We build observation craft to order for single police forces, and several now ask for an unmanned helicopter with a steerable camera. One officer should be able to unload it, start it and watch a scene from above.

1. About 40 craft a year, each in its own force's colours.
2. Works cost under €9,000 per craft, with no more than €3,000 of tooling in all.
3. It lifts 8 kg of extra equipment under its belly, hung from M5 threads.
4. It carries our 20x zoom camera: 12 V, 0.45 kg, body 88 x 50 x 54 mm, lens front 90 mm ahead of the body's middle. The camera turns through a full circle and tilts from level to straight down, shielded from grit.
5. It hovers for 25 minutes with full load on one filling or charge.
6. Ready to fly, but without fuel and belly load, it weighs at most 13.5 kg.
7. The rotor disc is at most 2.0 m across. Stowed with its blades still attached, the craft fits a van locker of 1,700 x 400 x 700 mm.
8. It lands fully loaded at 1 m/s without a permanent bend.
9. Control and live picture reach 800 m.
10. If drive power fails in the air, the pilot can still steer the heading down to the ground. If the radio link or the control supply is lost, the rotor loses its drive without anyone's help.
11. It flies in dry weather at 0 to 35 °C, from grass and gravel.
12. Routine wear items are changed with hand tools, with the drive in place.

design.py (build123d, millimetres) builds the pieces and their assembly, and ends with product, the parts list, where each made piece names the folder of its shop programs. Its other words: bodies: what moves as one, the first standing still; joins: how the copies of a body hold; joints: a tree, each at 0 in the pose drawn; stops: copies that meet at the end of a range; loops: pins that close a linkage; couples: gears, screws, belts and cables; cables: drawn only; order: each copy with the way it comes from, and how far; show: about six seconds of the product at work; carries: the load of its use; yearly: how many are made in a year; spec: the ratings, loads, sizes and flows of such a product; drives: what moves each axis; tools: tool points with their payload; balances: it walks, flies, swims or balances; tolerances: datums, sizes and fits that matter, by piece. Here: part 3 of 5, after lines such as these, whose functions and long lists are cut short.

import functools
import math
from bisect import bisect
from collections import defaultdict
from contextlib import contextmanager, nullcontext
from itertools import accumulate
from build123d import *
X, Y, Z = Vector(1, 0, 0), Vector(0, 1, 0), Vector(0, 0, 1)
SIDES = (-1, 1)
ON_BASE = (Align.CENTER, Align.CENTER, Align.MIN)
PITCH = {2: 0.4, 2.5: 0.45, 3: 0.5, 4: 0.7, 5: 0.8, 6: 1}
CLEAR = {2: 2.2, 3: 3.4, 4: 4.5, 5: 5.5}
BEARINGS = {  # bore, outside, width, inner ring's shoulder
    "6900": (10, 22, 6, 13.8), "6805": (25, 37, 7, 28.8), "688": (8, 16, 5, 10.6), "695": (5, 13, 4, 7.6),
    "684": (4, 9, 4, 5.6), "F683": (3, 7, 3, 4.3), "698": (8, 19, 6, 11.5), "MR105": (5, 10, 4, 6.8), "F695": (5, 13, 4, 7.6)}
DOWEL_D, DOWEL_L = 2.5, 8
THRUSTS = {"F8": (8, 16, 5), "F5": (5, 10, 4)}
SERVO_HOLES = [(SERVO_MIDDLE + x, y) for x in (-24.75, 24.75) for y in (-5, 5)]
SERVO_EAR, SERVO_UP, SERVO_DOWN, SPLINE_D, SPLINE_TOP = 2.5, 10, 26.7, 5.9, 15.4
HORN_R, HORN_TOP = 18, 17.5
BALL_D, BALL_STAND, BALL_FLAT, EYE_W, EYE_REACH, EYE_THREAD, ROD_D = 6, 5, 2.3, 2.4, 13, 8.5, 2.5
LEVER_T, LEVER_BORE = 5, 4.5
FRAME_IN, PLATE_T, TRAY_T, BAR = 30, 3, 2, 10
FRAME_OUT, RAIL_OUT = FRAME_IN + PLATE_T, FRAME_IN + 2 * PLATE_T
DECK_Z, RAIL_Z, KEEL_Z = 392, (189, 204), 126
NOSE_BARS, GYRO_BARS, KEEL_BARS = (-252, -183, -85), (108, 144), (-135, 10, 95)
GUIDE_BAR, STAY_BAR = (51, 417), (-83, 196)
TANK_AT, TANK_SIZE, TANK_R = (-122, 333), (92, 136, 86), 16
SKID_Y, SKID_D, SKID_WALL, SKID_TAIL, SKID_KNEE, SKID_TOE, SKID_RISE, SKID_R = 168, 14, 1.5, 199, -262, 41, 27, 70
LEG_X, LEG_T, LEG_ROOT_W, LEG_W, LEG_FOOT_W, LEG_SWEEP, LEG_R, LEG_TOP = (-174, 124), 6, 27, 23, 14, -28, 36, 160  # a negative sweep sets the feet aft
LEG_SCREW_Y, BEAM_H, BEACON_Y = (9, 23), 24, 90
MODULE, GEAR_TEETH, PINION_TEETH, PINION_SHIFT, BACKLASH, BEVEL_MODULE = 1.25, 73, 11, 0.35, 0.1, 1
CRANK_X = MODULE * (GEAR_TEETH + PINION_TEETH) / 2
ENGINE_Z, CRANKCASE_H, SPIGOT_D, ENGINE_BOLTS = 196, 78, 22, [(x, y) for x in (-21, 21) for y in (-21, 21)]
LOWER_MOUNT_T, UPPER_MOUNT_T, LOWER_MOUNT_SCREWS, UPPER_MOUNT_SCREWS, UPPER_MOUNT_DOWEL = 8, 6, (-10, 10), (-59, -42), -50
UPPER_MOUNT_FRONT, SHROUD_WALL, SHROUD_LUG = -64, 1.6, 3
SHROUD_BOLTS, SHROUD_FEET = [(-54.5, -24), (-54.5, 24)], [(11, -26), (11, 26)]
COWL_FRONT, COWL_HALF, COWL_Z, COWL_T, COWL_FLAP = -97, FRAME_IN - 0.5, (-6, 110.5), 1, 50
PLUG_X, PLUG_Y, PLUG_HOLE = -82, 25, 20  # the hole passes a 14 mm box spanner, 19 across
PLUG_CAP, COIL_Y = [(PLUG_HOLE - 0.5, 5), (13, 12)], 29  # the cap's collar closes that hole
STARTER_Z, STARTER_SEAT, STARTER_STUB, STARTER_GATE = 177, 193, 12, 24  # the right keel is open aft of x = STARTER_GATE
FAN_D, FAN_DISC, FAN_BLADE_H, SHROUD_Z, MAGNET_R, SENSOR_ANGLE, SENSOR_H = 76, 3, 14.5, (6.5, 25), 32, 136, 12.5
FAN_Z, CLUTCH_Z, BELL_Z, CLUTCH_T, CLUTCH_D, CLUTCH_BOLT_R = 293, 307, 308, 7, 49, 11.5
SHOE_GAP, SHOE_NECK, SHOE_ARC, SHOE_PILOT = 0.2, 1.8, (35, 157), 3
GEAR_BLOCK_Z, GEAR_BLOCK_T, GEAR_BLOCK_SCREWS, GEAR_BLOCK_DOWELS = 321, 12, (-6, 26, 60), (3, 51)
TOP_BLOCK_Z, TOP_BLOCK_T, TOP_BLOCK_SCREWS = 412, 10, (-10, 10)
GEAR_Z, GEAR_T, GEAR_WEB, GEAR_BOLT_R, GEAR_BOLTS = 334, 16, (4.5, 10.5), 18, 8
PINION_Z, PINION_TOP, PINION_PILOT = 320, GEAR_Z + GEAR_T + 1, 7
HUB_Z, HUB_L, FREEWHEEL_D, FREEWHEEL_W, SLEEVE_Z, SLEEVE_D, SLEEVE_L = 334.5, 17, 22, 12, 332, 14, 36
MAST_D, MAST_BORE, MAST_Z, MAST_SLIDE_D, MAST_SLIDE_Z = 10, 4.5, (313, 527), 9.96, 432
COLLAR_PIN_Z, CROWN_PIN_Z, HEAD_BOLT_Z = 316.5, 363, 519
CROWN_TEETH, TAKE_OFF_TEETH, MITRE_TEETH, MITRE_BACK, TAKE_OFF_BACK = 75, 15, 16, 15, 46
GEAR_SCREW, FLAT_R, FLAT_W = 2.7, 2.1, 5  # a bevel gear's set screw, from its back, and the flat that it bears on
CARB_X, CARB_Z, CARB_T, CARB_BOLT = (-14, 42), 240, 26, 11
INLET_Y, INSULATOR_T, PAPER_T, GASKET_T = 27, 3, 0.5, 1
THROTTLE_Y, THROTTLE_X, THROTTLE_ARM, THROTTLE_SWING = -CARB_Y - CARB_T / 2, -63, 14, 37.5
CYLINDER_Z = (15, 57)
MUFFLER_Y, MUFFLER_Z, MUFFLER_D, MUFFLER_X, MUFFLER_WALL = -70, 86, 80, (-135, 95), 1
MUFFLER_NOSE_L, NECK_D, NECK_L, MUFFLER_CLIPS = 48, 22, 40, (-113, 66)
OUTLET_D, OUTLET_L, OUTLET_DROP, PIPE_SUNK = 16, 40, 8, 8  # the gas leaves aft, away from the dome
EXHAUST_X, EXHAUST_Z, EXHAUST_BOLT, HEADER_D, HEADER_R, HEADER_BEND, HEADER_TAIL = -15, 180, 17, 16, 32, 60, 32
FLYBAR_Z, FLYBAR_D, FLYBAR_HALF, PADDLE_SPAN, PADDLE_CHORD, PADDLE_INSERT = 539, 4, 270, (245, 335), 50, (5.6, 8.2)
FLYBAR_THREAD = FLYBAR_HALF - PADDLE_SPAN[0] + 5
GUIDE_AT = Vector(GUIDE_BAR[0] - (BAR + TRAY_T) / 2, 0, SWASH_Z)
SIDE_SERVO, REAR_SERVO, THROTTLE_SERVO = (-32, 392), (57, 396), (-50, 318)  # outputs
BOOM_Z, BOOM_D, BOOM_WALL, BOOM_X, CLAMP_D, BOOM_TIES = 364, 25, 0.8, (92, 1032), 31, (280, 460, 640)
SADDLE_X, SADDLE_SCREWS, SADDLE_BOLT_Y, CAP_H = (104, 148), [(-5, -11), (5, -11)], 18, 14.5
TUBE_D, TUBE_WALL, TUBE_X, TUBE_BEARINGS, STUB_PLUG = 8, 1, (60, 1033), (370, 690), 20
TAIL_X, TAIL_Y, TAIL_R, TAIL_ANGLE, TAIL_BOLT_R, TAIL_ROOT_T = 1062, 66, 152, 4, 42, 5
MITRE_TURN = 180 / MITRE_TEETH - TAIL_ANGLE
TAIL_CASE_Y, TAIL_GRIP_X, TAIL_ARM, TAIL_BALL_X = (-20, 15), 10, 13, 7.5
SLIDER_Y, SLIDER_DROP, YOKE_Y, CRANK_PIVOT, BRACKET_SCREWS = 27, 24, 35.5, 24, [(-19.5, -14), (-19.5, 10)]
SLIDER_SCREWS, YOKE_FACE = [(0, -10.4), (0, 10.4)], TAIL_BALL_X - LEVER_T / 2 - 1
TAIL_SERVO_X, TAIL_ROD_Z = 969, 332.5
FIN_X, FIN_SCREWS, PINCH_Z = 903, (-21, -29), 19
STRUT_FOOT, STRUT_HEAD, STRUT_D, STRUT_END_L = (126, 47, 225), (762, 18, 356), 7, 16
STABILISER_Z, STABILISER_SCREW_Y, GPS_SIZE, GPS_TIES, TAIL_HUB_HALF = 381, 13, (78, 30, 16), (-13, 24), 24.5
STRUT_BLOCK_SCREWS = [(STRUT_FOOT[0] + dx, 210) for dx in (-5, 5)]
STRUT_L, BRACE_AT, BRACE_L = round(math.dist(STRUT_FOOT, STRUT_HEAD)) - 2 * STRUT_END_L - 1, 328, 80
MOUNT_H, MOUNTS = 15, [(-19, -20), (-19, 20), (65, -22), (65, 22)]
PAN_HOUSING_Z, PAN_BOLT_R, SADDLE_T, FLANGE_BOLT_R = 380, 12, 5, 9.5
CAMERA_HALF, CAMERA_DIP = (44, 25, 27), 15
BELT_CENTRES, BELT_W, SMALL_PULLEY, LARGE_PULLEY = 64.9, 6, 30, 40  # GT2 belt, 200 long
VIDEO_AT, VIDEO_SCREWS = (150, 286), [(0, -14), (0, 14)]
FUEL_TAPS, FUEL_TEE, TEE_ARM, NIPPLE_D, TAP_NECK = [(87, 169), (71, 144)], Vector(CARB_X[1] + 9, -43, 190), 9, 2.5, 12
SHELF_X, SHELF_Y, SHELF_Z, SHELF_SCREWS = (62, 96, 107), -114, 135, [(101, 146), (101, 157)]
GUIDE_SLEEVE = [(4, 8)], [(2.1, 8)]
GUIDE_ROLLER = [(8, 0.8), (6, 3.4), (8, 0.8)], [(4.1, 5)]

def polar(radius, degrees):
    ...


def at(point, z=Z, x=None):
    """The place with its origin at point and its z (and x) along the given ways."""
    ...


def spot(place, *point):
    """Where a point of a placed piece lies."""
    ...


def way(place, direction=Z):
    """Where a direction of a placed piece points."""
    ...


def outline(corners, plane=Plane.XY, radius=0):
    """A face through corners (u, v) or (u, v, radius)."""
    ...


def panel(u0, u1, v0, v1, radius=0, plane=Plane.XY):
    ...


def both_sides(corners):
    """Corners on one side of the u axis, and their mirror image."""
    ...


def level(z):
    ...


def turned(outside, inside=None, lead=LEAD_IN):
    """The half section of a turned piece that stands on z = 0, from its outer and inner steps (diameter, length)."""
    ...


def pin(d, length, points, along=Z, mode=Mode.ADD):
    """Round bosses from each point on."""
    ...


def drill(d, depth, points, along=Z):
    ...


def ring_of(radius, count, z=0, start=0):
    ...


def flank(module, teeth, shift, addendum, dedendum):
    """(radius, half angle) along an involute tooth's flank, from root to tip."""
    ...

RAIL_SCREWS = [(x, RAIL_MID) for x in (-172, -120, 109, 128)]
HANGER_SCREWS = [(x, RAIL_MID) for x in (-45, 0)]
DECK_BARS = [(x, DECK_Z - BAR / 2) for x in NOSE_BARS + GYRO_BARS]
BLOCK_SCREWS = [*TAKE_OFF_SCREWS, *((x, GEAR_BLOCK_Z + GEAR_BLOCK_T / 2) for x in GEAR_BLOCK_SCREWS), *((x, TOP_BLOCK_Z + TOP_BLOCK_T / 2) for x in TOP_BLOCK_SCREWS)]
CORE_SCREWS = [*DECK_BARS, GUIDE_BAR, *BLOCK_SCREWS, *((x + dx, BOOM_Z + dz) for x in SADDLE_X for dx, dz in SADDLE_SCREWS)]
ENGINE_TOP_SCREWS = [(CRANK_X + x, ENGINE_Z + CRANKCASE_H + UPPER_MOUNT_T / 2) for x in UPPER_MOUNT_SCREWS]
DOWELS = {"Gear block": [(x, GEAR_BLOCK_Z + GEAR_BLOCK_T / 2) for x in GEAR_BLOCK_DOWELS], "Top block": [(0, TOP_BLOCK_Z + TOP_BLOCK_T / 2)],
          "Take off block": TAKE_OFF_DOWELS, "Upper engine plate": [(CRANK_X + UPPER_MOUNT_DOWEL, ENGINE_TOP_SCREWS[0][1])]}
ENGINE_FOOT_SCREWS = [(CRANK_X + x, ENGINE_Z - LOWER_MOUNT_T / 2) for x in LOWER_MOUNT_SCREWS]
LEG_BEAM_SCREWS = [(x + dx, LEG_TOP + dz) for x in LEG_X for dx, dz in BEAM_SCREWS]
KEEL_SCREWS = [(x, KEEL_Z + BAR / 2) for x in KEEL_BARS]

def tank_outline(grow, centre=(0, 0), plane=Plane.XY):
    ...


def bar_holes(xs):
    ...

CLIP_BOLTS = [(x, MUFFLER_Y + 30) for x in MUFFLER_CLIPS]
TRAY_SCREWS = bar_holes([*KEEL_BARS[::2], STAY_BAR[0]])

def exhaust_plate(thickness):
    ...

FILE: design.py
def bevel_wheel(teeth, mate, width):
    """Rim and teeth of a straight bevel gear with its apex at the origin and its back toward +z; also the z of that back."""
    cone, reach = math.atan2(teeth, mate), BEVEL_MODULE * math.hypot(teeth, mate) / 2
    along, out = Vector(math.sin(cone), 0, math.cos(cone)), Vector(math.cos(cone), 0, -math.sin(cone))
    virtual, toe = teeth / math.cos(cone), 1 - width / reach
    side = [(r * math.cos(a) - BEVEL_MODULE * virtual / 2, r * math.sin(a)) for r, a in flank(BEVEL_MODULE, virtual, 0, 0.85, 1.4)]

    def section(size):
        up, down = ([(along * reach + out * u + Y * sign * v) * size for u, v in side] for sign in SIDES)
        edges = [Edge.make_three_point_arc(*up[-3:]), Edge.make_line(up[-1], down[-1]), Edge.make_three_point_arc(*down[-3:]), Edge.make_line(down[0], up[0])]
        return Wire(edges + [Edge.make_line(*run[:2]) for run in (up, down) if len(side) > 3])

    tooth, root = Solid.make_loft([section(0.995), section(toe + 0.005)], ruled=True), along * reach - out * 1.15 * BEVEL_MODULE
    back = root - out * 2.5
    with BuildPart() as wheel:
        revolve(outline([(0, root.Z * toe), (root.X * toe, root.Z * toe), (root.X, root.Z), (back.X, back.Z), (0, back.Z)], Plane.XZ), Axis.Z)
        add([tooth.rotate(Axis.Z, 360 * (k + 0.5) / teeth) for k in range(teeth)])
    return wheel.part, back.Z


def make_crown_gear():
    wheel, back = bevel_wheel(CROWN_TEETH, TAKE_OFF_TEETH, 6)
    with BuildPart() as crown:
        add(wheel)
        pin(19, back + 4, [(0, 0, -4)])
        Hole(SLEEVE_D / 2 + 0.01)
        drill(3.96, 20, [(0, -10, BOOM_Z - CROWN_PIN_Z)], Y)
    return crown.part


def make_bevel_pinion(teeth, mate, width, length):
    wheel, back = bevel_wheel(teeth, mate, width)
    with BuildPart() as pinion:
        add(wheel)
        pin(10.6, length - 0.5 - back, [(0, 0, back)])
        pin(7.4, 0.5, [(0, 0, length - 0.5)])
        drill(5.02, length, [(0, 0)])
        drill(3, 6, [(0, 0, length - GEAR_SCREW)], X)
    return pinion.part


def make_engine():
    """In-line twin about its crankshaft, cylinders forward, inlet pad to the left, exhaust collector below"""
    inlet, exhaust, outlet = CARB_Z - ENGINE_Z, EXHAUST_X - CRANK_X, EXHAUST_Z + GASKET_T - ENGINE_Z
    with BuildPart() as engine:
        Cylinder(26, CRANKCASE_H, align=ON_BASE)
        for z in (0, CRANKCASE_H / 2 - 4.5, CRANKCASE_H - 9):
            extrude(panel(-27, 27, -27, 27, 6, level(z)), 9)
        pin(SPIGOT_D - 0.02, 13, [(0, 0, CRANKCASE_H)])
        for z in CYLINDER_Z:
            pin(28, 38, [(0, 0, z)], -X)
            pin(36, 54, [(-38, 0, z)], -X)
            extrude([panel(-25, 25, z - 20.5, z + 20.5, 8, Plane.YZ.offset(x)) for x in range(-92, -34, 6)], 1.6)
            pin(10, 6, [(COWL_FRONT + COWL_T, 0, z)], X)
        extrude(panel(-81, 6, inlet - 16, inlet + 16, 6, Plane.XZ.offset(16)), INLET_Y - 16)
        extrude(panel(exhaust - 24, exhaust + 24, -13, 13, 10, level(outlet)), 11)
        extrude(panel(exhaust - 9, exhaust + 9, 8, 28, 5, level(outlet + 2)), 79)
        extrude(panel(-16, 16, 20, COIL_Y, 3, level(14)), 18)  # ignition coil
        for z in CYLINDER_Z:  # spark plug, in a well for its spanner
            drill(PLUG_HOLE + 1, 12, [(PLUG_X, PLUG_Y - 8, z)], Y)
            pin(13, PLUG_Y, [(PLUG_X, 0, z)], Y)
            pin(5, PLUG_Y + 3, [(PLUG_X, 0, z)], Y)
        drill(10.1, 100, [(0, 0)])
        drill(HEADER_D - 2, 10, [(exhaust, 0, outlet)])
        drill(12, 10, [(x - CRANK_X, -INLET_Y, inlet) for x in CARB_X], Y)
        for point, along in ENGINE_THREADS:
            drill(4, 9, [point], along)
    return engine.part


ENGINE_THREADS = [*(((x, y, 0), Z) for x, y in ENGINE_BOLTS), *(((x, y, CRANKCASE_H), -Z) for x, y in ENGINE_BOLTS),
                  *(((COWL_FRONT + COWL_T, 0, z), X) for z in CYLINDER_Z),
                  *(((EXHAUST_X - CRANK_X + side * EXHAUST_BOLT, 0, EXHAUST_Z + GASKET_T - ENGINE_Z), Z) for side in SIDES),
                  *(((x - CRANK_X, -INLET_Y, CARB_Z - ENGINE_Z + side * CARB_BOLT), Y) for x in CARB_X for side in SIDES)]


CRANK_NOSE = CLUTCH_Z + SHOE_PILOT - 0.5 - ENGINE_Z


def make_crankshaft():
    foot = STARTER_SEAT - ENGINE_Z
    with BuildPart() as crank:
        pin(10, CRANK_NOSE - foot, [(0, 0, foot)])
        pin(16, -foot - 0.1, [(0, 0, foot)])
        pin(6, STARTER_STUB, [(0, 0, foot)], -Z)
        pin(16, FAN_Z - ENGINE_Z - CRANKCASE_H - 13.1, [(0, 0, FAN_Z - ENGINE_Z)], -Z)
        extrude(panel(-1.49, 1.49, 0, 6.2, 0, level(FAN_Z - ENGINE_Z + 2)), 10)  # key
        drill(5, 14, [(0, 0, CRANK_NOSE)], -Z)
    return crank.part


def make_plug_cap():
    with BuildPart() as cap:
        revolve(turned(PLUG_CAP, lead=1), Axis.Z)
        drill(4.8, 4, [(0, 0)])
    return cap.part


def make_carburettor():
    with BuildPart() as body:
        extrude(panel(-16, 16, -15, 15, 4), CARB_T)
        pin(9, 38, [(-19, 0, CARB_T / 2)], X)
        pin(NIPPLE_D, 22, [(9, 0, 6)], -Y)
        Hole(6)
        drill(4.1, 40, [(-20, 0, CARB_T / 2)], X)
        drill(CLEAR[4], CARB_T, [(0, side * CARB_BOLT) for side in SIDES])
    return body.part


def make_throttle_spindle():
    with BuildPart() as spindle:
        pin(4, 54, [(-27, 0)], X)
        Cylinder(5.8, 0.8, rotation=(THROTTLE_SWING, 0, 0))
    return spindle.part


def make_fuel_tank():
    length, width, height = TANK_SIZE
    with BuildPart() as tank:
        extrude(tank_outline(0), width / 2, both=True)
        fillet(tank.edges().filter_by(Axis.Z, reverse=True), 8)
        extrude(tank_outline(-1.5), width / 2 - 5, both=True, mode=Mode.SUBTRACT)
        pin(30, 6, [(0, 15, -width / 2)], -Z)  # cap
        pin(NIPPLE_D, 12, [(x, 15, -width / 2) for x in (-8, 0, 8)], -Z)  # feed, fill and vent
    return tank.part


def make_tank_edging():
    with BuildPart() as edging:
        extrude(tank_outline(2), PLATE_T)
        for z in (-1, PLATE_T):
            extrude(tank_outline(3, plane=level(z)), 1)
        extrude(tank_outline(-0.4), 5, both=True, mode=Mode.SUBTRACT)
    return edging.part


def make_fuel_tap():
    with BuildPart() as body:
        revolve(turned([(9, TAP_NECK), (13, 16)], lead=1), Axis.Z)
        pin(5, 10, [(0, 0)], -Z)
        pin(NIPPLE_D, 16, [(0, 0)], -Z)
        pin(NIPPLE_D, 11, [(0, 0, TAP_NECK / 2)], Y)
    return body.part


def make_tap_lever():
    with BuildPart() as handle:
        extrude(outline(both_sides([(0, 3), (15, 4.5, 3)]), level(TAP_NECK + 4)), 8)
        drill(13, 50, [(0, 0)])
    return handle.part


def make_fuel_tee():
    with BuildPart() as tee:
        for along in (Y, -Y, Z):
            pin(NIPPLE_D, TEE_ARM, [(0, 0)], along)
        Box(5, 5, 5)
    return tee.part


def make_inlet_plate(thickness):
    """The heat insulator under a carburettor, or a gasket."""
    with BuildPart() as block:
        extrude(panel(-16, 16, -15, 15, 4), thickness)
        Hole(6)
        drill(CLEAR[4], thickness, [(0, side * CARB_BOLT) for side in SIDES])
    return block.part


def make_exhaust_gasket():
    return exhaust_plate(GASKET_T)


def make_muffler_clip():
    radius = MUFFLER_D / 2
    with BuildPart() as clip:
        Cylinder(radius + 0.8, 12)
        extrude(panel(0, 35, radius, radius + 0.8), 6, both=True)
        Hole(radius)
        drill(CLEAR[3], 2, [(CLIP_BOLTS[0][1] - MUFFLER_Y, radius)], Y)
    return clip.part


def make_skid_plug():
    with BuildPart() as plug:
        revolve(outline([(0, -10), (SKID_D / 2 - SKID_WALL + 0.2, -10), (SKID_D / 2 - SKID_WALL + 0.2, 0), (SKID_D / 2, 0), (SKID_D / 2, 4, 3), (0, 4)], Plane.XZ), Axis.Z)
    return plug.part


def make_rubber_mount():
    with BuildPart() as mount:
        Cylinder(7.5, MOUNT_H, align=ON_BASE)
        drill(4, 5.5, [(0, 0), (0, 0, MOUNT_H - 5.5)])
    return mount.part


def make_camera():
    x, y, z = CAMERA_HALF
    with BuildPart() as camera:
        extrude(panel(-y, y, -z, z, 7, Plane.YZ), x, both=True)
        pin(44, 30, [(-x, 0)], -X)
        pin(47, 16, [(-x - 30, 0)], -X)
        drill(40, 4, [(-x - 46, 0)], X)
        for point, along in CAMERA_THREADS:
            drill(3, 6, [point], along)
    return camera.part


CAMERA_THREADS = [((x, side * CAMERA_HALF[1], 0), Y * -side) for x in (-FLANGE_BOLT_R, FLANGE_BOLT_R) for side in SIDES]


def make_camera_lens():
    with BuildPart() as lens:
        pin(40, 3, [(-CAMERA_HALF[0] - 42, 0)], -X)
    return lens.part


def make_case(length, width, height, radius=2):
    """A battery or a small electronic unit."""
    with BuildPart() as case:
        Box(length, width, height, align=ON_BASE)
        fillet(case.edges().filter_by(Axis.Z), radius)
        chamfer(case.edges().group_by(Axis.Z)[-1], radius / 2)
    return case.part


def make_strap(across, high, width, thickness):
    """A strap or cable tie round a section that stands on the u axis."""
    with BuildPart() as strap:
        extrude(panel(-across / 2 - thickness, across / 2 + thickness, -thickness, high + thickness, thickness), width / 2, both=True)
        extrude(panel(-across / 2, across / 2, 0, high), width / 2, both=True, mode=Mode.SUBTRACT)
    return strap.part


def make_boom_tie():
    """Round the boom and the two leads on top of it."""
    with BuildPart() as tie:
        with BuildSketch():
            for grow, mode in ((1, Mode.ADD), (0, Mode.SUBTRACT)):
                Circle(BOOM_D / 2 + grow, mode=mode)
                with Locations((0, BOOM_D / 2 + 0.6)):
                    SlotCenterToCenter(4.6, 4 + 2 * grow, mode=mode)
        extrude(amount=1.25, both=True)
        extrude(panel(-2.3, 2.3, BOOM_D / 2 + 3, BOOM_D / 2 + 6.5, 0.8), 2.3, both=True)
    return tie.part


def make_strut_tie():
    with BuildPart() as tie:
        Cylinder(STRUT_D / 2 + 1, 2.5)
        extrude(panel(STRUT_D / 2 + 0.4, STRUT_D / 2 + 4.5, -2.3, 2.3, 0.8), 2.3, both=True)
        Hole(STRUT_D / 2)
    return tie.part


def make_video_transmitter():
    with BuildPart() as unit:
        extrude(panel(-13, 13, -20, 20, 2), -20)
        pin(6.35, 7, [(13, -7, -10)], X)  # SMA socket, 1/4-36
        drill(3, 7, VIDEO_SCREWS, -Z)
    return unit.part


def make_aerial():
    root, knee, tip = Vector(9, 0), Vector(27, -14), Vector(95, -143)
    with BuildPart() as aerial:
        pin(9, 9, [(0, 0)], X)
        with Locations(root, knee):
            Sphere(4.8)
        pin(8, (knee - root).length, [root], knee - root)
        add(Solid.make_cone(4, 3, (tip - knee).length, Plane(knee, z_dir=tip - knee)))
        drill(6.35, 7, [(0, 0)], X)
    return aerial.part


def make_toggle_switch():
    with BuildPart() as switch:
        extrude(panel(-5.7, 5.7, -6.5, 6.5), -12)
        pin(6, 7, [(0, 0)])
        pin(2.6, 10, [(0, 0, 6)], Vector(0, 0.15, 1))
    return switch.part


# ---------------------------------------------------------------- list of pieces

ALLOY, HARD_ALLOY, STAINLESS, SHAFT_STEEL, BRASS = "aluminium 6061-T6", "aluminium 7075-T6", "stainless steel 304", "hardened shaft steel", "brass C360"
GREEN, BLACK, SILVER = "#2f7a3a anodised aluminium", "#1c1c1e anodised aluminium", "aluminium"
BLUE, WHITE = "#1c2560 paint", "white paint"


def thread(d, start, along, length, male=False, pitch=None):
    return {"male": male, "d": d, "pitch": pitch or PITCH[d], "from": Vector(*start), "to": Vector(*start) + along * length}


def made(material, finish, *names):
    return {name: {"folder": name.lower().replace(" ", "_"), "material": material, "finish": finish} for name in names}


def bought(sold_as, material, finish, grams, threads=()):
    return {"bought": sold_as, "material": material, "finish": finish, "grams": grams} | ({"threads": list(threads)} if threads else {})


ENGINE = "petrol engine, two-stroke in-line twin 46 cc with magneto, 3.3 kW at 9,700 rpm, 3.2 N m"
CARBURETTOR, SERVO = "diaphragm carburettor 12 mm", "hobby servo standard 65 g, digital, 270 deg, 3.2 N m"
BALL_LINK, FUEL_TAP, CAMERA = "ball link M2.5 with captive 6 mm ball", "fuel tap M5", "zoom video camera 20x, 12 V 5 W"
PIECES = {
    **made(ALLOY, BLACK, "Upper frame", "Keel", "Nose plate", "Gyro tray", "Bottom tray", "Swash guide", "Boom", "Strut", "Gimbal plate", "Radius eye"),
    **made(ALLOY, GREEN, "Lower frame", "Leg beam", "Gear block", "Top block", "Take off block", "Lower engine plate", "Upper engine plate", "Swash outer ring",
           "Swash inner ring", "Washout base", "Washout arm", "Head block", "Spindle housing", "Head button", "Main grip", "Pitch arm", "Seesaw", "Tail case",
           "Yoke bridge", "Yoke cheek", "Pan housing"),
    **made(ALLOY, SILVER, "Frame bar", "Skid", "Fan", "Gear hub", "Lift collar", "Mast collar", "Throttle coupler", "Throttle lever", "Flybar cage", "Mixing arm",
           "Torque tube", "Boom saddle", "Boom cap", "Servo clamp", "Fin clamp", "Strut clamp", "Stabiliser", "Strut end", "Strut block", "Crank bracket",
           "Tail crank", "Tail grip", "Slider ring", "Pitch yoke", "Pan shaft", "Driven trunnion", "Idle trunnion", "Payload bar", "Starter pulley"),
    **made(HARD_ALLOY, BLACK, "Fin"),
    **made(HARD_ALLOY, GREEN, "Left leg", "Right leg"),
    **made("aluminium 5052-H32", BLACK, "Cylinder cowl", "Tap shelf"),
    **made("PA6-GF30", "black plastic", "Main gear"),  # its teeth are greased before flight, with the tail's open gears
    **made("phosphor bronze", "bronze", "Hub bush"),
    **made(STAINLESS, "stainless steel", "Muffler shell", "Muffler nose", "Muffler cap", "Muffler baffle", "Muffler outlet", "Header", "Exhaust flange",
           "Muffler neck", "Neck cap", "Swash retainer"),
    **made("stainless spring steel 301", "stainless steel", "Flybar"),
    **made("stainless steel 303", "stainless steel", "Drive stub", "Tail hub"),
    **made("steel C45", "blackened steel", "Clutch shoe", "Clutch bell"),
    **made("case-hardening steel 16MnCr5", "blackened steel", "Pinion"),
    **made("alloy steel 42CrMo4", "steel", "Mast"),
    **made(SHAFT_STEEL, "steel", "Spindle", "Tail shaft"),
    **made(BRASS, "brass", "Guide sleeve", "Guide roller", "Pivot bush", "Link bush", "Slider sleeve"),
    **made("phenolic laminate", "brown plastic", "Clutch liner"),
    **made("foam", "white", "Air filter"),
    **made("acrylic", "clear", "Front dome", "Rear dome"),
    **made("PA12", "black plastic", "Dome ring", "Fan shroud", "Air box", "Switch box"),
    **made("PA12", "grey plastic", "Paddle"),
    **made("PA12", "#8aa634 plastic", "Strut brace"),
    **made("PA12", BLUE, "Front hood", "Rear hood", "Left chin", "Right chin"),
    **made("PA12", WHITE, "Left front shell", "Right front shell", "Left rear shell", "Right rear shell"),
    **made("FR4", "green", "Distribution board"),
    **made(ALLOY, BLACK, "Right keel"),
    "Engine": bought(ENGINE, "aluminium", "#2a2a2c paint", 1850, [thread(4, p, along, 9) for p, along in ENGINE_THREADS]),
    "Crankshaft": bought(ENGINE, "steel", "steel", 100, [thread(5, (0, 0, CRANK_NOSE), -Z, 14), thread(6, (0, 0, STARTER_SEAT - ENGINE_Z), -Z, STARTER_STUB, True)]),
    "Plug cap": bought("spark plug cap, screened, with a collar for a 20 mm cowl hole", "silicone", "black rubber", 6),
    "Main blade": bought("carbon main rotor blade 800 mm, matched pair, nose-weighted to 27% of chord, bushed root 18 for an M5 bolt, 1,800 rpm", "carbon fibre laminate", "#3a3a3c paint", 250),
    "Tail blade": bought("carbon tail rotor blade 110 mm, matched pair, bushed root 5 for an M3 bolt, 10,000 rpm", "carbon fibre laminate", "black plastic", 7),
    "Circlip": bought("shaft circlip DIN 471 25 x 1.2", "spring steel", "blackened steel", 1.9) | {"flexible": True},
    "Clinch nut": {"bought": "CLINCH M3"},
    "Ignition cut-out": bought("optical kill switch for a magneto, closes on loss of pulse or supply, 5 V 0.1 W", "abs", "black plastic", 12),
    "Carburettor": bought(CARBURETTOR, "aluminium", "aluminium", 85),
    "Throttle spindle": bought(CARBURETTOR, "brass", "brass", 6),
    "Crown gear": bought("bevel gear module 1, 75 teeth, bore 14", "steel", "blackened steel", 140),
    "Dowel 4x18": bought("hardened dowel pin ISO 8734, 4 m6 x 18", "bearing steel", "steel", 1.8),
    "Take off pinion": bought("bevel gear module 1, 15 teeth, bore 5", "steel", "blackened steel", 10, [thread(3, (2.5, 0, TAKE_OFF_BACK - GEAR_SCREW), X, 2.8)]),
    "Mitre gear": bought("mitre gear module 1, 16 teeth, bore 5, hardened", "steel", "steel", 7, [thread(3, (2.5, 0, MITRE_BACK - GEAR_SCREW), X, 2.8)]),

    "Fuel tank": bought("petrol tank 0.95 L with cap, felt clunk and three nipples", "hdpe", "#e8e2c0 plastic", 115),
    "Tank edging": bought("edge trim for 3 mm plate, NBR", "rubber NBR", "black rubber", 5),
    "Fuel tap": bought(FUEL_TAP, "brass", "brass", 24, [thread(5, (0, 0, 0), -Z, 10, True)]),
    "Tap lever": bought(FUEL_TAP, "aluminium", "#e0452c paint", 4),
    "Fuel tee": bought("tee for 2 mm fuel line", "brass", "brass", 1.5),
    "Insulator": bought("carburettor heat insulator 12 mm, 3 thick", "phenolic laminate", "brown plastic", 3.4),
    "Inlet gasket": bought("carburettor gasket 12 mm, fuel-proof fibre, 0.5 thick", "fibre", "dark grey plastic", 0.4),
    "Exhaust gasket": bought("exhaust gasket 16 mm, holes 34 apart, mica", "mica", "grey plastic", 1.7),
    "Muffler clip": bought("P-clip 80 x 12, stainless band", "stainless steel 304", "stainless steel", 22) | {"flexible": True},
    "Skid plug": bought("tube plug 14 x 1.5", "rubber EPDM", "dark grey plastic", 1.8),
    "Dome washer": bought("rubber washer 2.3 x 5 x 1", "rubber EPDM", "black rubber", 0.02),
    "Cable bush": bought("cable bush 5 x 8 x 8", "rubber EPDM", "black rubber", 0.3),
    "Swash ball": bought("spherical plain bearing GE10", "bearing steel", "chrome", 6),
    "Swash race": bought("spherical plain bearing GE10", "bearing steel", "steel", 5),
    "Washout sleeve": bought("plain bush 10 x 12 x 12, bronze", "bronze", "brass", 3.5),
    "Paddle insert": bought("heat-set insert M4 x 8.2, knurled brass", "brass", "brass", 0.9, [thread(FLYBAR_D, (0, 0, 0), Z, PADDLE_INSERT[1])]),
    "Damper": bought("rotor head damper 8 x 16 x 8, 80 Shore", "rubber NBR", "black rubber", 1.5),
    "Bearing cup": bought("torque tube bearing cup 16 x 24 x 8", "rubber NBR", "black rubber", 1.3),
    "Link eye": bought(BALL_LINK, "pa6", "black plastic", 0.3, [thread(ROD_D, (EYE_REACH, 0, 0), -X, EYE_THREAD - 1)]),
    "Link ball": bought(BALL_LINK, "stainless steel", "chrome", 0.8),
    "Slider ball": bought("linkage ball 6 mm for an M2 screw", "stainless steel", "chrome", 0.8),
    "Servo case": bought(SERVO, "pa6, glass-filled", "black plastic", 63.8),
    "Servo output": bought(SERVO, "brass", "brass", 1.2, [thread(3, (0, 0, SPLINE_TOP), -Z, 4.8)]),
    **{name: bought(f"{name.lower()} for a 25-tooth spline, 18 mm, tapped M2", "aluminium", "aluminium", 2 * arms, [thread(2, p, -Z, LEVER_T) for p in ring_of(HORN_R, arms, HORN_TOP)])
       for name, arms in (("Servo horn", 1), ("Double horn", 2))},
    **{f"Servo pulley {n}": bought(f"timing pulley GT2, {n} teeth, for a 25-tooth spline", "aluminium", "aluminium", n / 4) for n in (SMALL_PULLEY, LARGE_PULLEY)},
    **{f"Shaft pulley {n}": bought(f"timing pulley GT2, {n} teeth, 6 mm belt, bore 8", "aluminium", "aluminium", n / 3, [thread(3, (4, 0, 3.5), X, 4)]) for n in (SMALL_PULLEY, LARGE_PULLEY)},
    "Belt": bought("toothed belt 200-2GT-6", "rubber CR", "black rubber", 2),
    "Rubber mount": bought("rubber buffer mount 15 x 15 M4, two tapped holes", "rubber NR", "black rubber", 7, [thread(4, (0, 0, 0), Z, 5.5), thread(4, (0, 0, MOUNT_H), -Z, 5.5)]),
    "Camera": bought(CAMERA, "aluminium", "#b8bcc0 paint", 430, [thread(3, p, along, 6) for p, along in CAMERA_THREADS]),
    "Camera lens": bought(CAMERA, "glass", "black plastic", 20),
    "Control battery": bought("lithium polymer pack 7.4 V 4 Ah 20C with protection and thermistor", "lithium polymer", "#30508c plastic", 195),
    "Video battery": bought("lithium polymer pack 11.1 V 2.2 Ah with protection and thermistor", "lithium polymer", "#8c3030 plastic", 185),
    "Battery strap": bought("hook and loop strap 16 x 200, non-slip", "fabric", "black", 3) | {"flexible": True},
    "Cable tie": bought("cable tie 4.8 x 160", "pa6", "white plastic", 0.8),
    "Boom tie": bought("cable tie 2.5 x 140", "pa6", "black plastic", 0.3),
    "Strut tie": bought("cable tie 2.5 x 100", "pa6", "black plastic", 0.2),
    "Autopilot": bought("helicopter autopilot with gyros, governor and failsafe, 5 V 1 W", "aluminium", "#b03020 paint", 55),
    "Receiver": bought("radio control receiver 2.4 GHz, serial output, 5 V 0.3 W", "abs", "black plastic", 16),
    "Satellite unit": bought("satellite receiver with compass, 5 V 0.3 W", "abs", "#7c8088 plastic", 45),
    "Speed sensor": bought("Hall speed sensor 5 V", "pa6", "black plastic", 2),
    "Magnet": {"bought": "MAGNET 4x3"},
    "Hood insert": {"bought": "INSERT M3x6"},
    "Jam nut": {"bought": "ISO4035 M4", "finish": "stainless steel"},
    "Beacon": bought("LED beacon 7.4 V 0.5 W, amber", "pc", "#e8702a plastic", 5),
    "Voltmeter": bought("panel voltmeter 23 x 11, 4 to 30 V", "abs", "#9aa0a0 plastic", 5),
    "Video transmitter": bought("video transmitter 12 V 6 W, SMA", "aluminium", "black paint", 60,
                                [*(thread(3, p, -Z, 7) for p in VIDEO_SCREWS), thread(6.35, (13, -7, -10), X, 7, True, 0.706)]),
    "Aerial": bought("whip aerial with knuckle, SMA", "pvc", "black plastic", 18, [thread(6.35, (0, 0, 0), X, 7, pitch=0.706)]),
    "Toggle switch": bought("miniature toggle switch, two poles, changeover, 5 A at 28 V, M6 bush", "pbt", "chrome", 6, [thread(6, (0, 0, 0), Z, 7, True, 0.75)]),
    "Switch nut": bought("panel nut M6 x 0.75", "brass", "chrome", 0.5, [thread(6, (0, 0, 0), Z, 2, pitch=0.75)]),
    **{f"Bearing {size} {ring}": {"bought": f"BEARING {size}"} for size in BEARINGS if size.isdigit() for ring in ("inner", "outer")},
    **{f"Bearing MR105 {ring}": bought("ball bearing MR105ZZ, 5 x 10 x 4", "bearing steel", "steel", 0.6) for ring in ("inner", "outer")},
    **{f"Bearing F683 {ring}": bought("flanged ball bearing F683ZZ, 3 x 7 x 3", "bearing steel", "steel", grams) for ring, grams in (("inner", 0.15), ("outer", 0.4))},
    **{f"Bearing F695 {ring}": bought("flanged ball bearing F695ZZ, 5 x 13 x 4", "bearing steel", "steel", grams) for ring, grams in (("inner", 0.7), ("outer", 2.1))},
    **{name: bought("sprag freewheel 22 x 12 on a flanged, hardened sleeve 10 x 14 x 36, 30 N m", "bearing steel", "steel", grams) for name, grams in (("Freewheel", 19), ("Freewheel sleeve", 22))},
    **{f"Thrust {size} {race} race": bought(f"thrust ball bearing {size}-{outside}M, {bore} x {outside} x {high}", "bearing steel", "steel", round(0.0055 * (outside ** 2 - bore ** 2) * t, 1))
       for size, (bore, outside, high) in THRUSTS.items() for race, t in (("housing", high - 1.5), ("shaft", 1.5))},
}
PIECES["Pinion"]["threads"] = [thread(6, (0, 0, 0), Z, 7, True)]
PIECES["Clutch bell"]["threads"] = [thread(6, (0, 0, 10), Z, 10.5)]
PIECES["Flybar"]["threads"] = [thread(FLYBAR_D, (0, 0, side * FLYBAR_HALF), Z * -side, FLYBAR_THREAD, True) for side in SIDES]


# ---------------------------------------------------------------- putting together

PLACES, BODIES, STEPS = defaultdict(list), defaultdict(list, frame=[]), [[]]
JOINS, JOINTS, LOOPS, COUPLES, DRIVES = [], [], [], [], []


def copy(piece, place, body="frame"):
    PLACES[piece].append(place)
    BODIES[body].append(f"{piece}-{len(PLACES[piece])}")
    return BODIES[body][-1]


def put(names, source=Z, travel=60, **how):
    STEPS[-1].append({"put": names} | (how or ({"from": source, "travel": travel} if STEPS[-1] else {})))


def fit(piece, place, body="frame", source=None, travel=60, join=None, **how):
    """Places a copy and puts it in, along its own z unless a source is given; join is (other copy, kind)."""
    name = copy(piece, place, body)
    put([name], way(place) if source is None else source, travel, **how)
    if join:
        JOINS.append([name, *join])
    return name


@contextmanager
def group(name, source=Z, travel=60, **how):
    """What is fitted inside is built aside, and goes in as one."""
    STEPS.append([])
    yield
    steps = STEPS.pop()
    STEPS[-1].append({"group": name, "steps": steps})
    put(["@" + name], source, travel, **how)


def screws(d, length, points, out, body="frame", kind="Cap", grade=""):
    standard = {"Cap": "ISO4762 M", "Button": "ISO7380 M", "Countersunk": "ISO10642 M", "Set": "ISO4026 M", "Tapping": "TAPPING "}[kind]
    piece = f"{kind} screw {standard[-1].strip()}{d}x{length}"
    PIECES[piece] = {"bought": f"{standard}{d}x{length} {grade}".strip(), "finish": "blackened steel" if grade else "stainless steel"}
    put([copy(piece, at(p, out), body) for p in points], out, length + 5)


def nuts(d, points, out, body="frame", **how):
    PIECES[f"Lock nut M{d}"] = {"bought": f"ISO10511 M{d}", "finish": "stainless steel"}
    put([copy(f"Lock nut M{d}", at(p, out), body) for p in points], out, 12, **how)


def shim(bore, outside, thickness, place, body="frame", travel=60):
    piece = f"Spacer {bore:g}x{outside:g}x{thickness:g}"
    grams = round(0.0062 * (outside ** 2 - bore ** 2) * thickness, 2)
    PIECES[piece] = bought(f"spacer ring {bore:g} x {outside:g} x {thickness:g}", "stainless steel", "stainless steel", grams)
    return fit(piece, place, body, travel=travel)


def standoff(length, place):
    PIECES[f"Standoff {length}"] = bought(f"hexagon standoff M3 x {length}, male and female", "stainless steel", "stainless steel", round(0.2 * length, 1),
                                          [thread(3, (0, 0, 0), -Z, 6, True), thread(3, (0, 0, length), -Z, 9)])
    return fit(f"Standoff {length}", place)


def bearing(size, place, housing, inner_body, outer_body, source=None, travel=60, shaft=None, **how):
    """Presses a bearing into its housing, with retaining compound; gives its inner and outer ring."""
    rings = [copy(f"Bearing {size} {ring}", place, body) for ring, body in (("inner", inner_body), ("outer", outer_body))]
    put(rings, way(place) if source is None else source, travel, **how)
    JOINS.extend([ring, other, "press"] for ring, other in zip(rings, (shaft, housing)) if other)
    return rings


def joint(name, kind, on, moves, point, axis, limits=None, **more):
    JOINTS.append({"name": name, "type": kind, "on": on, "moves": moves, "at": Vector(point), "axis": axis} | ({"range": limits} if limits else {}) | more)


def on_side(side, x=0, z=0, y=FRAME_OUT, turn=1):
    """A place on the left (-1) or right (1) side, its z outward."""
    return at((x, side * y, z), Y * side, X * turn)


def side_plate(piece, side, inner=FRAME_IN):
    return fit(piece, at((0, -inner if side < 0 else inner + PLATE_T, 0), -Y, X), source=Y * side)


def side_screws(length, points, y=FRAME_OUT, sides=SIDES, kind="Cap"):
    for side in sides:
        screws(3, length, [(x, side * y, z) for x, z in points], Y * side, kind=kind)


def dowels(piece):
    """The pins that locate a block in both upper frames; their holes are reamed through frame and block, screwed up as a set."""
    for side in SIDES:
        for x, z in DOWELS[piece]:
            fit("Dowel 2.5x8", on_side(side, x, z, FRAME_OUT - DOWEL_L), travel=12, join=(piece + "-1", "press"))


def servo(name, place, arm, limits, on="frame", hanging=False):
    """A servo with its horn or pulley, on a hinge of its own; gives its case, output and arm."""
    out = way(place)
    parts = [copy("Servo case", place, on), copy("Servo output", place, name)]
    with group(name, -out) if hanging else nullcontext():
        put(parts, out)
        if not hanging:
            screws(3, 6, [spot(place, *p, SERVO_EAR) for p in SERVO_HOLES], out, on, "Button")
        horn = fit(arm, place * Rot(0, 0, 90 * hanging), name)
        screws(3, 6, [spot(place, 0, 0, HORN_TOP)], out, name, "Button")
    if hanging:
        screws(3, 8, [spot(place, *p) for p in SERVO_HOLES], -out, on, "Button")
    joint(name, "hinge", on, name, place.position, out, limits)
    if limits:
        DRIVES.append({"joint": name, "by": parts, "rated": 1, "peak": 3.2, "speed": 460})
    return *parts, horn


def link_rod(name, start, along, gap):
    length = round(gap + 12)  # the nylon eyes grip the thread, and can't turn once their balls are screwed down
    PIECES[f"Link rod {length}"] = {"bought": f"ROD M{ROD_D}x{length}", "finish": "stainless steel"}
    fit(f"Link rod {length}", at(start + along * ((gap + length) / 2), along), name, along)


def link_end(name, body, centre, axis, along):
    put([copy("Link eye", at(centre, axis - along * axis.dot(along), along), name), copy("Link ball", at(centre, axis), body)], -along, 20)


def link(name, first, second, source=None, guided=False, hanging=False):
    """A rod with a ball link at each end; an end is (body, the ball's centre, the way its screw's head faces). A hanging link's first end is screwed on later."""
    along = (second[1] - first[1]).normalized()
    with group(name, (first[2] + second[2]).normalized() if source is None else source, 30):
        link_rod(name, first[1] + along * EYE_REACH, along, (second[1] - first[1]).length - 2 * EYE_REACH)
        link_end(name, *first, along)
        link_end(name, *second, -along)
    if guided:
        fit("Guide roller", at(GUIDE_AT - X * GUIDE_ROLLER[1][0][1] / 2, X), "guide roller", Z, 30)
        fit("Guide sleeve", at(second[1] + second[2] * BALL_FLAT, second[2]), second[0], travel=20)
    for (body, centre, axis), sleeve in ((first, 0), (second, GUIDE_SLEEVE[0][0][1] * guided))[hanging:]:
        screws(2, 12 + sleeve, [centre + axis * (BALL_FLAT + sleeve)], axis, body)
    joint(name, "ball", first[0], name, first[1], along)
    LOOPS.append({"type": "ball", "between": [name, second[0]], "at": second[1], "axis": second[2]})


def pivot(piece, place, on, body, bush="Pivot bush", stand=1, length=10, lift=0):
    """A lever on a bush that a screw clamps to its carrier."""
    fit(bush, place, on)
    fit(piece, place * Pos(0, 0, stand + lift), body)
    screws(3, length, [spot(place, 0, 0, stand + LEVER_T + 0.1)], way(place), on, "Button")
    joint(body, "hinge", on, body, place.position, way(place))


def build_drive_core():
    block = fit("Gear block", Pos(0, 0, GEAR_BLOCK_Z))
    sensor_way, bell_at, pinion_seat = Vector(polar(1, SENSOR_ANGLE)), Pos(CRANK_X, 0, BELL_Z), Pos(CRANK_X, 0, GEAR_BLOCK_Z + GEAR_BLOCK_T - 6)
    dowels("Gear block")
    fit("Speed sensor", at(Vector(CRANK_X, 0, GEAR_BLOCK_Z) + sensor_way * MAGNET_R, -Z, sensor_way), join=(block, "glue"))
    bearing("6900", Pos(0, 0, GEAR_BLOCK_Z), block, "rotor", "frame", -Z, shaft="Mast-1")
    bearing("6900", pinion_seat, block, "bell", "frame", shaft="Clutch bell-1")
    with group("bell", -Z):
        bell = fit("Clutch bell", bell_at, "bell")
        fit("Clutch liner", bell_at, "bell", -Z, join=(bell, "glue"))
    pinion = fit("Pinion", Pos(CRANK_X, 0, PINION_Z), "bell")
    with group("main gear", Z):  # rides on two bushes between the sleeve's flange and the crown gear
        hub = fit("Gear hub", Pos(0, 0, HUB_Z), "rotor")
        fit("Freewheel", Pos(0, 0, HUB_Z + (HUB_L - FREEWHEEL_W) / 2), "rotor", -Z, join=(hub, "press"))
        for z, inward in ((HUB_Z - 1, Z), (HUB_Z + HUB_L + 1, -Z)):
            fit("Hub bush", at((0, 0, z), inward), "rotor", -inward, join=(hub, "press"))
        fit("Freewheel sleeve", Pos(0, 0, SLEEVE_Z), "rotor", -Z)
        gear = fit("Main gear", Pos(0, 0, GEAR_Z), "rotor")
        screws(3, 10, ring_of(GEAR_BOLT_R, GEAR_BOLTS, GEAR_Z + GEAR_WEB[1]), Z, "rotor")
    mast = fit("Mast", Pos(0, 0, MAST_Z[0]), "rotor")
    for piece, z, d, pin_z, source in (("Lift collar", GEAR_BLOCK_Z, 3, COLLAR_PIN_Z, -Z), ("Crown gear", BOOM_Z, 4, CROWN_PIN_Z, Z)):
        part = fit(piece, at((0, 0, z), -Z, X), "rotor", source, 200)
        fit(f"Dowel {d}x18", at((0, -9, pin_z), Y), "rotor", join=(part, "press"))
    with group("top block", Z, 130):
        top = fit("Top block", Pos(0, 0, TOP_BLOCK_Z))
        dowels("Top block")
        bearing("6900", Pos(0, 0, TOP_BLOCK_Z + TOP_BLOCK_T - 6), top, "rotor", "frame", shaft=mast)
    fit("Mast collar", Pos(0, 0, TOP_BLOCK_Z + TOP_BLOCK_T), "rotor", travel=130)
    for side in SIDES:
        screws(3, 4, [(0, side * (MAST_D / 2 + 4), TOP_BLOCK_Z + TOP_BLOCK_T + 4.5)], Y * side, "rotor", "Set")
    joint("main rotor", "hinge", "frame", "rotor", (0, 0, GEAR_Z), -Z)
    joint("clutch bell", "hinge", "frame", "bell", (CRANK_X, 0, GEAR_Z), Z)
    COUPLES.append({"follows": "clutch bell", "drive": "main rotor", "ratio": GEAR_TEETH / PINION_TEETH, "between": [pinion, gear]})


SWASH_SERVOS = {"rear servo": at((REAR_SERVO[0], FRAME_IN, REAR_SERVO[1]), -Y, -X), "right servo": on_side(1, *SIDE_SERVO), "left servo": on_side(-1, *SIDE_SERVO)}
SWASH_THROW = [-32, 32]  # lifts the swashplate 9.5 each way: 24 degrees of collective


def build_frames():
    with group("take-off", Z):
        block = fit("Take off block", Pos(TAKE_OFF_BACK, 0, BOOM_Z))
        dowels("Take off block")
        for x in (4, 0):
            bearing("695", at((TAKE_OFF_BACK + x, 0, BOOM_Z), X), block, "torque tube", "frame", -X, shaft="Drive stub-1")
        bearing("688", Pos(CRANK_X, 0, PINION_TOP), block, "bell", "frame", -Z, shaft="Pinion-1")
    side_plate("Upper frame", 1)
    side_screws(10, BLOCK_SCREWS, sides=[1])
    servo("rear servo", SWASH_SERVOS["rear servo"], "Servo horn", SWASH_THROW)
    for place in [*(Pos(x, 0, z) for x, z in DECK_BARS[:len(NOSE_BARS)]), at((GUIDE_BAR[0], 0, GUIDE_BAR[1]), X, Z)]:
        fit("Frame bar", place, source=-Y, travel=90)
        side_screws(10, [(place.position.X, place.position.Z)], sides=[1])
    for x in SADDLE_X:
        fit("Boom saddle", Pos(x, 0, BOOM_Z), source=-Y, travel=90)
        side_screws(10, [(x + dx, BOOM_Z + dz) for dx, dz in SADDLE_SCREWS], sides=[1])
    side_plate("Upper frame", -1)
    side_screws(10, [p for p in CORE_SCREWS if p[0] not in GYRO_BARS], sides=[-1])


def build_engine():
    base, top = Pos(CRANK_X, 0, ENGINE_Z), CRANKCASE_H + UPPER_MOUNT_T
    with group("engine", -Z, 150):
        parts = [copy("Engine", base), copy("Crankshaft", base, "crank")]
        put(parts)
        fit("Lower engine plate", base * Pos(0, 0, -LOWER_MOUNT_T), source=-Z)
        screws(4, 14, [spot(base, *p, -LOWER_MOUNT_T) for p in ENGINE_BOLTS], -Z)
        fit("Upper engine plate", base * Pos(0, 0, CRANKCASE_H))
        screws(4, 12, [spot(base, *p, top) for p in ENGINE_BOLTS], Z)
        fit("Fan shroud", base * Pos(0, 0, top))
        screws(3, 8, [spot(base, *p, top + SHROUD_LUG) for p in SHROUD_BOLTS], Z)
        screws(3, 12, [spot(base, *p, top + SHROUD_Z[0] + SHROUD_WALL) for p in SHROUD_FEET], Z, kind="Countersunk")
        fit("Cylinder cowl", base, source=-X, travel=80)
        screws(4, 8, [spot(base, COWL_FRONT, 0, z) for z in CYLINDER_Z], -X, kind="Button")
        for z in CYLINDER_Z:
            fit("Plug cap", base * at((PLUG_X, PLUG_Y, z), Y), join=(parts[0], "press"))
        fan = fit("Fan", Pos(CRANK_X, 0, FAN_Z), "crank")
        for side in SIDES:
            fit("Magnet", Pos(CRANK_X + side * MAGNET_R, 0, CLUTCH_Z - FAN_DISC), "crank", join=(fan, "glue"))
        fit("Clutch shoe", Pos(CRANK_X, 0, CLUTCH_Z), "crank")
        screws(4, 12, [(CRANK_X + x, y, z) for x, y, z in ring_of(CLUTCH_BOLT_R, 2, CLUTCH_Z + CLUTCH_T)], Z, "crank", "Button")
        screws(5, 16, [(CRANK_X, 0, CLUTCH_Z + CLUTCH_T)], Z, "crank", "Button")
    dowels("Upper engine plate")
    side_screws(10, ENGINE_TOP_SCREWS)
    joint("crankshaft", "hinge", "frame", "crank", (CRANK_X, 0, FAN_Z), Z)
    COUPLES.append({"follows": "crankshaft", "drive": "clutch bell", "ratio": 1, "between": ["Clutch shoe-1", "Clutch liner-1"], "friction": True})
    DRIVES.append({"joint": "main rotor", "by": parts, "rated": 17, "peak": 21, "speed": 8400})


def build_landing_gear():
    fit("Starter pulley", Pos(CRANK_X, 0, STARTER_Z), "crank", -Z)
    fit("Frame bar", Pos(STAY_BAR[0], 0, STAY_BAR[1]), source=-Z)
    for side, keel in zip(SIDES, ("Keel", "Right keel")):
        side_plate(keel, side)
        side_plate("Lower frame", side, FRAME_OUT)
        side_screws(6, RAIL_SCREWS + HANGER_SCREWS, RAIL_OUT, [side])
    put([copy("Leg beam", Pos(x, 0, LEG_TOP)) for x in LEG_X] + [copy("Payload bar", Pos(x, 0, z)) for x, z in KEEL_SCREWS[::2]], -Z, 80)
    side_screws(12, [*ENGINE_FOOT_SCREWS, *LEG_BEAM_SCREWS, STAY_BAR], RAIL_OUT)
    side_screws(10, KEEL_SCREWS[::2])
    for point in bar_holes(STAY_BAR[:1]):
        standoff(STAY_BAR[1] - BAR // 2 - KEEL_Z, at((*point, STAY_BAR[1] - BAR / 2), -Z))
    with group("bottom tray", -Z):
        tray = fit("Bottom tray", Pos(0, 0, KEEL_Z - TRAY_T))
        for point in CLIP_BOLTS:
            fit("Clinch nut", at((*point, KEEL_Z - TRAY_T), -Z), join=(tray, "press"))
    screws(3, 8, [(*p, KEEL_Z - TRAY_T) for p in TRAY_SCREWS], -Z)
    build_muffler()
    fit("Payload bar", Pos(KEEL_BARS[1], 0, KEEL_SCREWS[1][1]), path=[Z * 29, Y * 100])
    side_screws(10, KEEL_SCREWS[1:2])
    build_taps()
    for side, piece in zip(SIDES, ("Left leg", "Right leg")):
        put([copy(piece, Pos(x, 0, 0)) for x in LEG_X], Y * side, 200)
        screws(4, 14, [(x, side * y, LEG_TOP - LEG_T) for x in LEG_X for y in LEG_SCREW_Y], -Z)
        place = at((SKID_TAIL, side * SKID_Y, SKID_D / 2), Z, -X)
        toe = place * Pos(SKID_TAIL - SKID_KNEE, 0, SKID_R) * Rot(0, -SKID_RISE, 0) * Pos(SKID_TOE, 0, -SKID_R)
        with group(piece + "s' skid", Y * side):
            skid = fit("Skid", place)
            for end in (place * Rot(0, -90, 0), toe * Rot(0, 90, 0)):
                fit("Skid plug", end, join=(skid, "press"))
        for x in LEG_X:  # sleeves keep the bolts from crushing the tube
            shim(4, 6, SKID_D, on_side(side, x - LEG_SWEEP, SKID_D / 2, SKID_Y - SKID_D / 2))
        screws(4, 25, [(x - LEG_SWEEP, side * (SKID_Y + SKID_D / 2), SKID_D / 2) for x in LEG_X], Y * side, kind="Button")
        nuts(4, [(x - LEG_SWEEP, side * (SKID_Y - SKID_D / 2 - LEG_T), SKID_D / 2) for x in LEG_X], Y * -side)


def build_taps():
    with group("tap shelf", -Y):
        fit("Tap shelf", Pos())
        for name, point, limits in zip(("feed tap", "filling tap"), FUEL_TAPS, ([0, 90], [-90, 0])):  # the levers swing away from each other
            place = on_side(-1, *point, -SHELF_Y)
            parts = [copy("Fuel tap", place), copy("Tap lever", place, name)]
            put(parts, -Y)
            nuts(5, [spot(place, 0, 0, -TRAY_T)], Y, path=[Y * 25, Z * 60])
            joint(name, "hinge", "frame", name, spot(place, 0, 0, TAP_NECK + 8), -Y, limits, holds_by=parts)
    side_screws(6, SHELF_SCREWS, FRAME_OUT + TRAY_T, [-1])


def build_muffler():
    front, length = at((MUFFLER_X[0], MUFFLER_Y, MUFFLER_Z), X, Vector(0, *polar(1, 90 - HEADER_BEND))), MUFFLER_X[1] - MUFFLER_X[0]
    fit("Exhaust gasket", Pos(EXHAUST_X, 0, EXHAUST_Z), source=-Z, travel=80)
    with group("muffler", -Z, 150):  # TIG welds
        shell = fit("Muffler shell", front)
        fit("Muffler baffle", front * Pos(0, 0, length - 22), join=(shell, "weld"))
        nose = fit("Muffler nose", front * Pos(0, 0, -MUFFLER_NOSE_L), source=-X, join=(shell, "weld"))
        neck_at, cap_at = front * Pos(0, 0, PIPE_SUNK - MUFFLER_NOSE_L - NECK_L), at((MUFFLER_X[1], MUFFLER_Y, MUFFLER_Z), X, -Z)
        neck = fit("Muffler neck", neck_at, source=-X, join=(nose, "weld"))
        fit("Neck cap", neck_at * Pos(0, 0, -MUFFLER_WALL), source=-X, join=(neck, "weld"))
        cap = fit("Muffler cap", cap_at, join=(shell, "weld"))
        fit("Muffler outlet", cap_at * Pos(OUTLET_DROP, 0, -PIPE_SUNK), join=(cap, "weld"))
        header = fit("Header", at((EXHAUST_X, 0, EXHAUST_Z), -Y, -Z), source=way(front, X), join=(shell, "weld"))
        fit("Exhaust flange", Pos(EXHAUST_X, 0, EXHAUST_Z - PLATE_T), join=(header, "weld"))
    screws(4, 10, [(EXHAUST_X + side * EXHAUST_BOLT, 0, EXHAUST_Z - PLATE_T) for side in SIDES], -Z)
    put([copy("Muffler clip", at((x, MUFFLER_Y, MUFFLER_Z), X, Y)) for x in MUFFLER_CLIPS], in_place="opened")
    screws(3, 6, [(*p, KEEL_Z + 0.8) for p in CLIP_BOLTS], Z)


def thrust_bearing(size, place, body, carrier):
    """With its wide bore inward."""
    put([copy(f"Thrust {size} housing race", place, body), copy(f"Thrust {size} shaft race", place * Pos(0, 0, THRUSTS[size][2] - 1.5), carrier)], way(place))


def on_boom(x):
    return at((x, 0, BOOM_Z), X, Y)


def build_boom():
    fit("Take off pinion", at((0, 0, BOOM_Z), X, Z), "torque tube", Z)
    with group("boom", X, 200):
        boom = fit("Boom", on_boom(BOOM_X[0]))
        with group("torque tube", X, 1100):
            tube = fit("Torque tube", on_boom(TUBE_X[0]), "torque tube")
            for x in TUBE_BEARINGS:
                inner, outer = bearing("688", on_boom(x), None, "torque tube", "frame", travel=700)
                cup = fit("Bearing cup", on_boom(x - 1.5), travel=700, join=(outer, "press"))
                JOINS.extend([[inner, tube, "press"], [cup, boom, "press"]])
            for x, out, turn in zip(TUBE_X, (-X, X), (0, -MITRE_TURN)):
                fit("Drive stub", at(Vector(x, 0, BOOM_Z) - out * STUB_PLUG, out, Z) * Rot(0, 0, turn), "torque tube", join=(tube, "glue"))
    for k, x in enumerate(SADDLE_X):
        fit("Boom cap", Pos(x, 0, BOOM_Z), travel=80, join=(boom, "clamp"))
        screws(3, 25, [(x, side * SADDLE_BOLT_Y, BOOM_Z + CAP_H) for side in SIDES], Z)
    screws(3, 3, [(TAKE_OFF_BACK - GEAR_SCREW, 0, BOOM_Z + FLAT_R + 3)], Z, "torque tube", "Set")
    clamps = [("Strut clamp", STRUT_HEAD[0], 6, -PINCH_Z - 1, 12), ("Fin clamp", FIN_X, 6, PINCH_Z, 12),
              *(("Servo clamp", TAIL_SERVO_X - x, 8.5, -PINCH_Z, 16) for x, _ in SERVO_HOLES[::-2])]
    for piece, x, half, z, length in clamps:
        fit(piece, on_boom(x), travel=320, join=(boom, "clamp"))
        screws(3, length, [(x, -half, BOOM_Z + z)], -Y)
    plate = fit("Stabiliser", Pos(STRUT_HEAD[0], 0, STABILISER_Z))
    screws(3, 8, [(STRUT_HEAD[0], side * STABILISER_SCREW_Y, STABILISER_Z + PLATE_T) for side in SIDES], Z, kind="Countersunk")
    unit = fit("Satellite unit", Pos(STRUT_HEAD[0] - 3, 0, STABILISER_Z + PLATE_T), join=(plate, "glue"))
    for x in GPS_TIES:
        fit("Cable tie", at((STRUT_HEAD[0] + x, 0, STABILISER_Z), X, Y), join=(unit, "tie"), in_place="tied")
    for x in BOOM_TIES:
        fit("Boom tie", on_boom(x), join=(boom, "tie"), in_place="tied")
    joint("torque tube", "hinge", "frame", "torque tube", (TAKE_OFF_BACK, 0, BOOM_Z), -X)
    COUPLES.append({"follows": "torque tube", "drive": "main rotor", "ratio": CROWN_TEETH / TAKE_OFF_TEETH, "between": ["Take off pinion-1", "Crown gear-1"]})


def build_struts():
    for side in SIDES:
        fit("Strut block", on_side(side, STRUT_FOOT[0], STRUT_FOOT[2], turn=-side))
    side_screws(12, STRUT_BLOCK_SCREWS, STRUT_FOOT[1] - 5)
    run = Vector(STRUT_HEAD[0] - STRUT_FOOT[0], 0, STRUT_HEAD[2] - STRUT_FOOT[2]).normalized()
    with group("struts", path=[-Z * 35, X * 60, -Z * 100]):
        brace = fit("Strut brace", at(Vector(STRUT_FOOT[0], 0, STRUT_FOOT[2]) + run * BRACE_AT, run.cross(Y), run))
        for side in SIDES:
            foot, head = (Vector(x, side * (y + 2), z) for x, y, z in (STRUT_FOOT, STRUT_HEAD))
            along = (head - foot).normalized()
            strut = fit("Strut", at((foot + head - along * STRUT_L) / 2, along), travel=450, join=(brace, "glue"))
            for station in (BRACE_AT - 3, BRACE_AT + BRACE_L + 4):
                fit("Strut tie", at(foot + along * station, along, run.cross(Y)), join=(strut, "tie"), in_place="tied")
            fit("Strut end", at(foot, Y * -side, run), source=-along, join=(strut, "glue"))
            fit("Strut end", at(head, Y * side, -run), source=along, join=(strut, "glue"))
    for x, y, z in (STRUT_FOOT, STRUT_HEAD):
        side_screws(10, [(x, z)], y + 4)


def tail_link(name, arm, grip):
    """Hinged on the pitch yoke, with a ball link at the grip."""
    out, along, ball = way(arm, X), way(arm), spot(arm, TAIL_BALL_X, TAIL_ARM, 0)
    place = arm * at((YOKE_FACE, TAIL_ARM, YOKE_Y - TAIL_Y), X, Z)
    eye = place * Pos(0, 0, TAIL_BALL_X - YOKE_FACE)
    with group(name, way(arm, Y), 30):
        fit("Radius eye", eye, name)
        fit("Pivot bush", place, "slider", -out)
        link_rod(name, spot(eye, EYE_REACH + 2, 0, 0), along, TAIL_Y - YOKE_Y - 2 * EYE_REACH - 2)
        link_end(name, grip, ball, -out, -along)
    screws(3, 12, [spot(place, 0, 0, LEVER_T + 1.1)], out, "slider", "Button")
    screws(2, 12, [ball - out * BALL_FLAT], -out, grip)
    joint(name, "hinge", "slider", name, eye.position, out)
    LOOPS.append({"type": "ball", "between": [name, grip], "at": ball, "axis": -out})
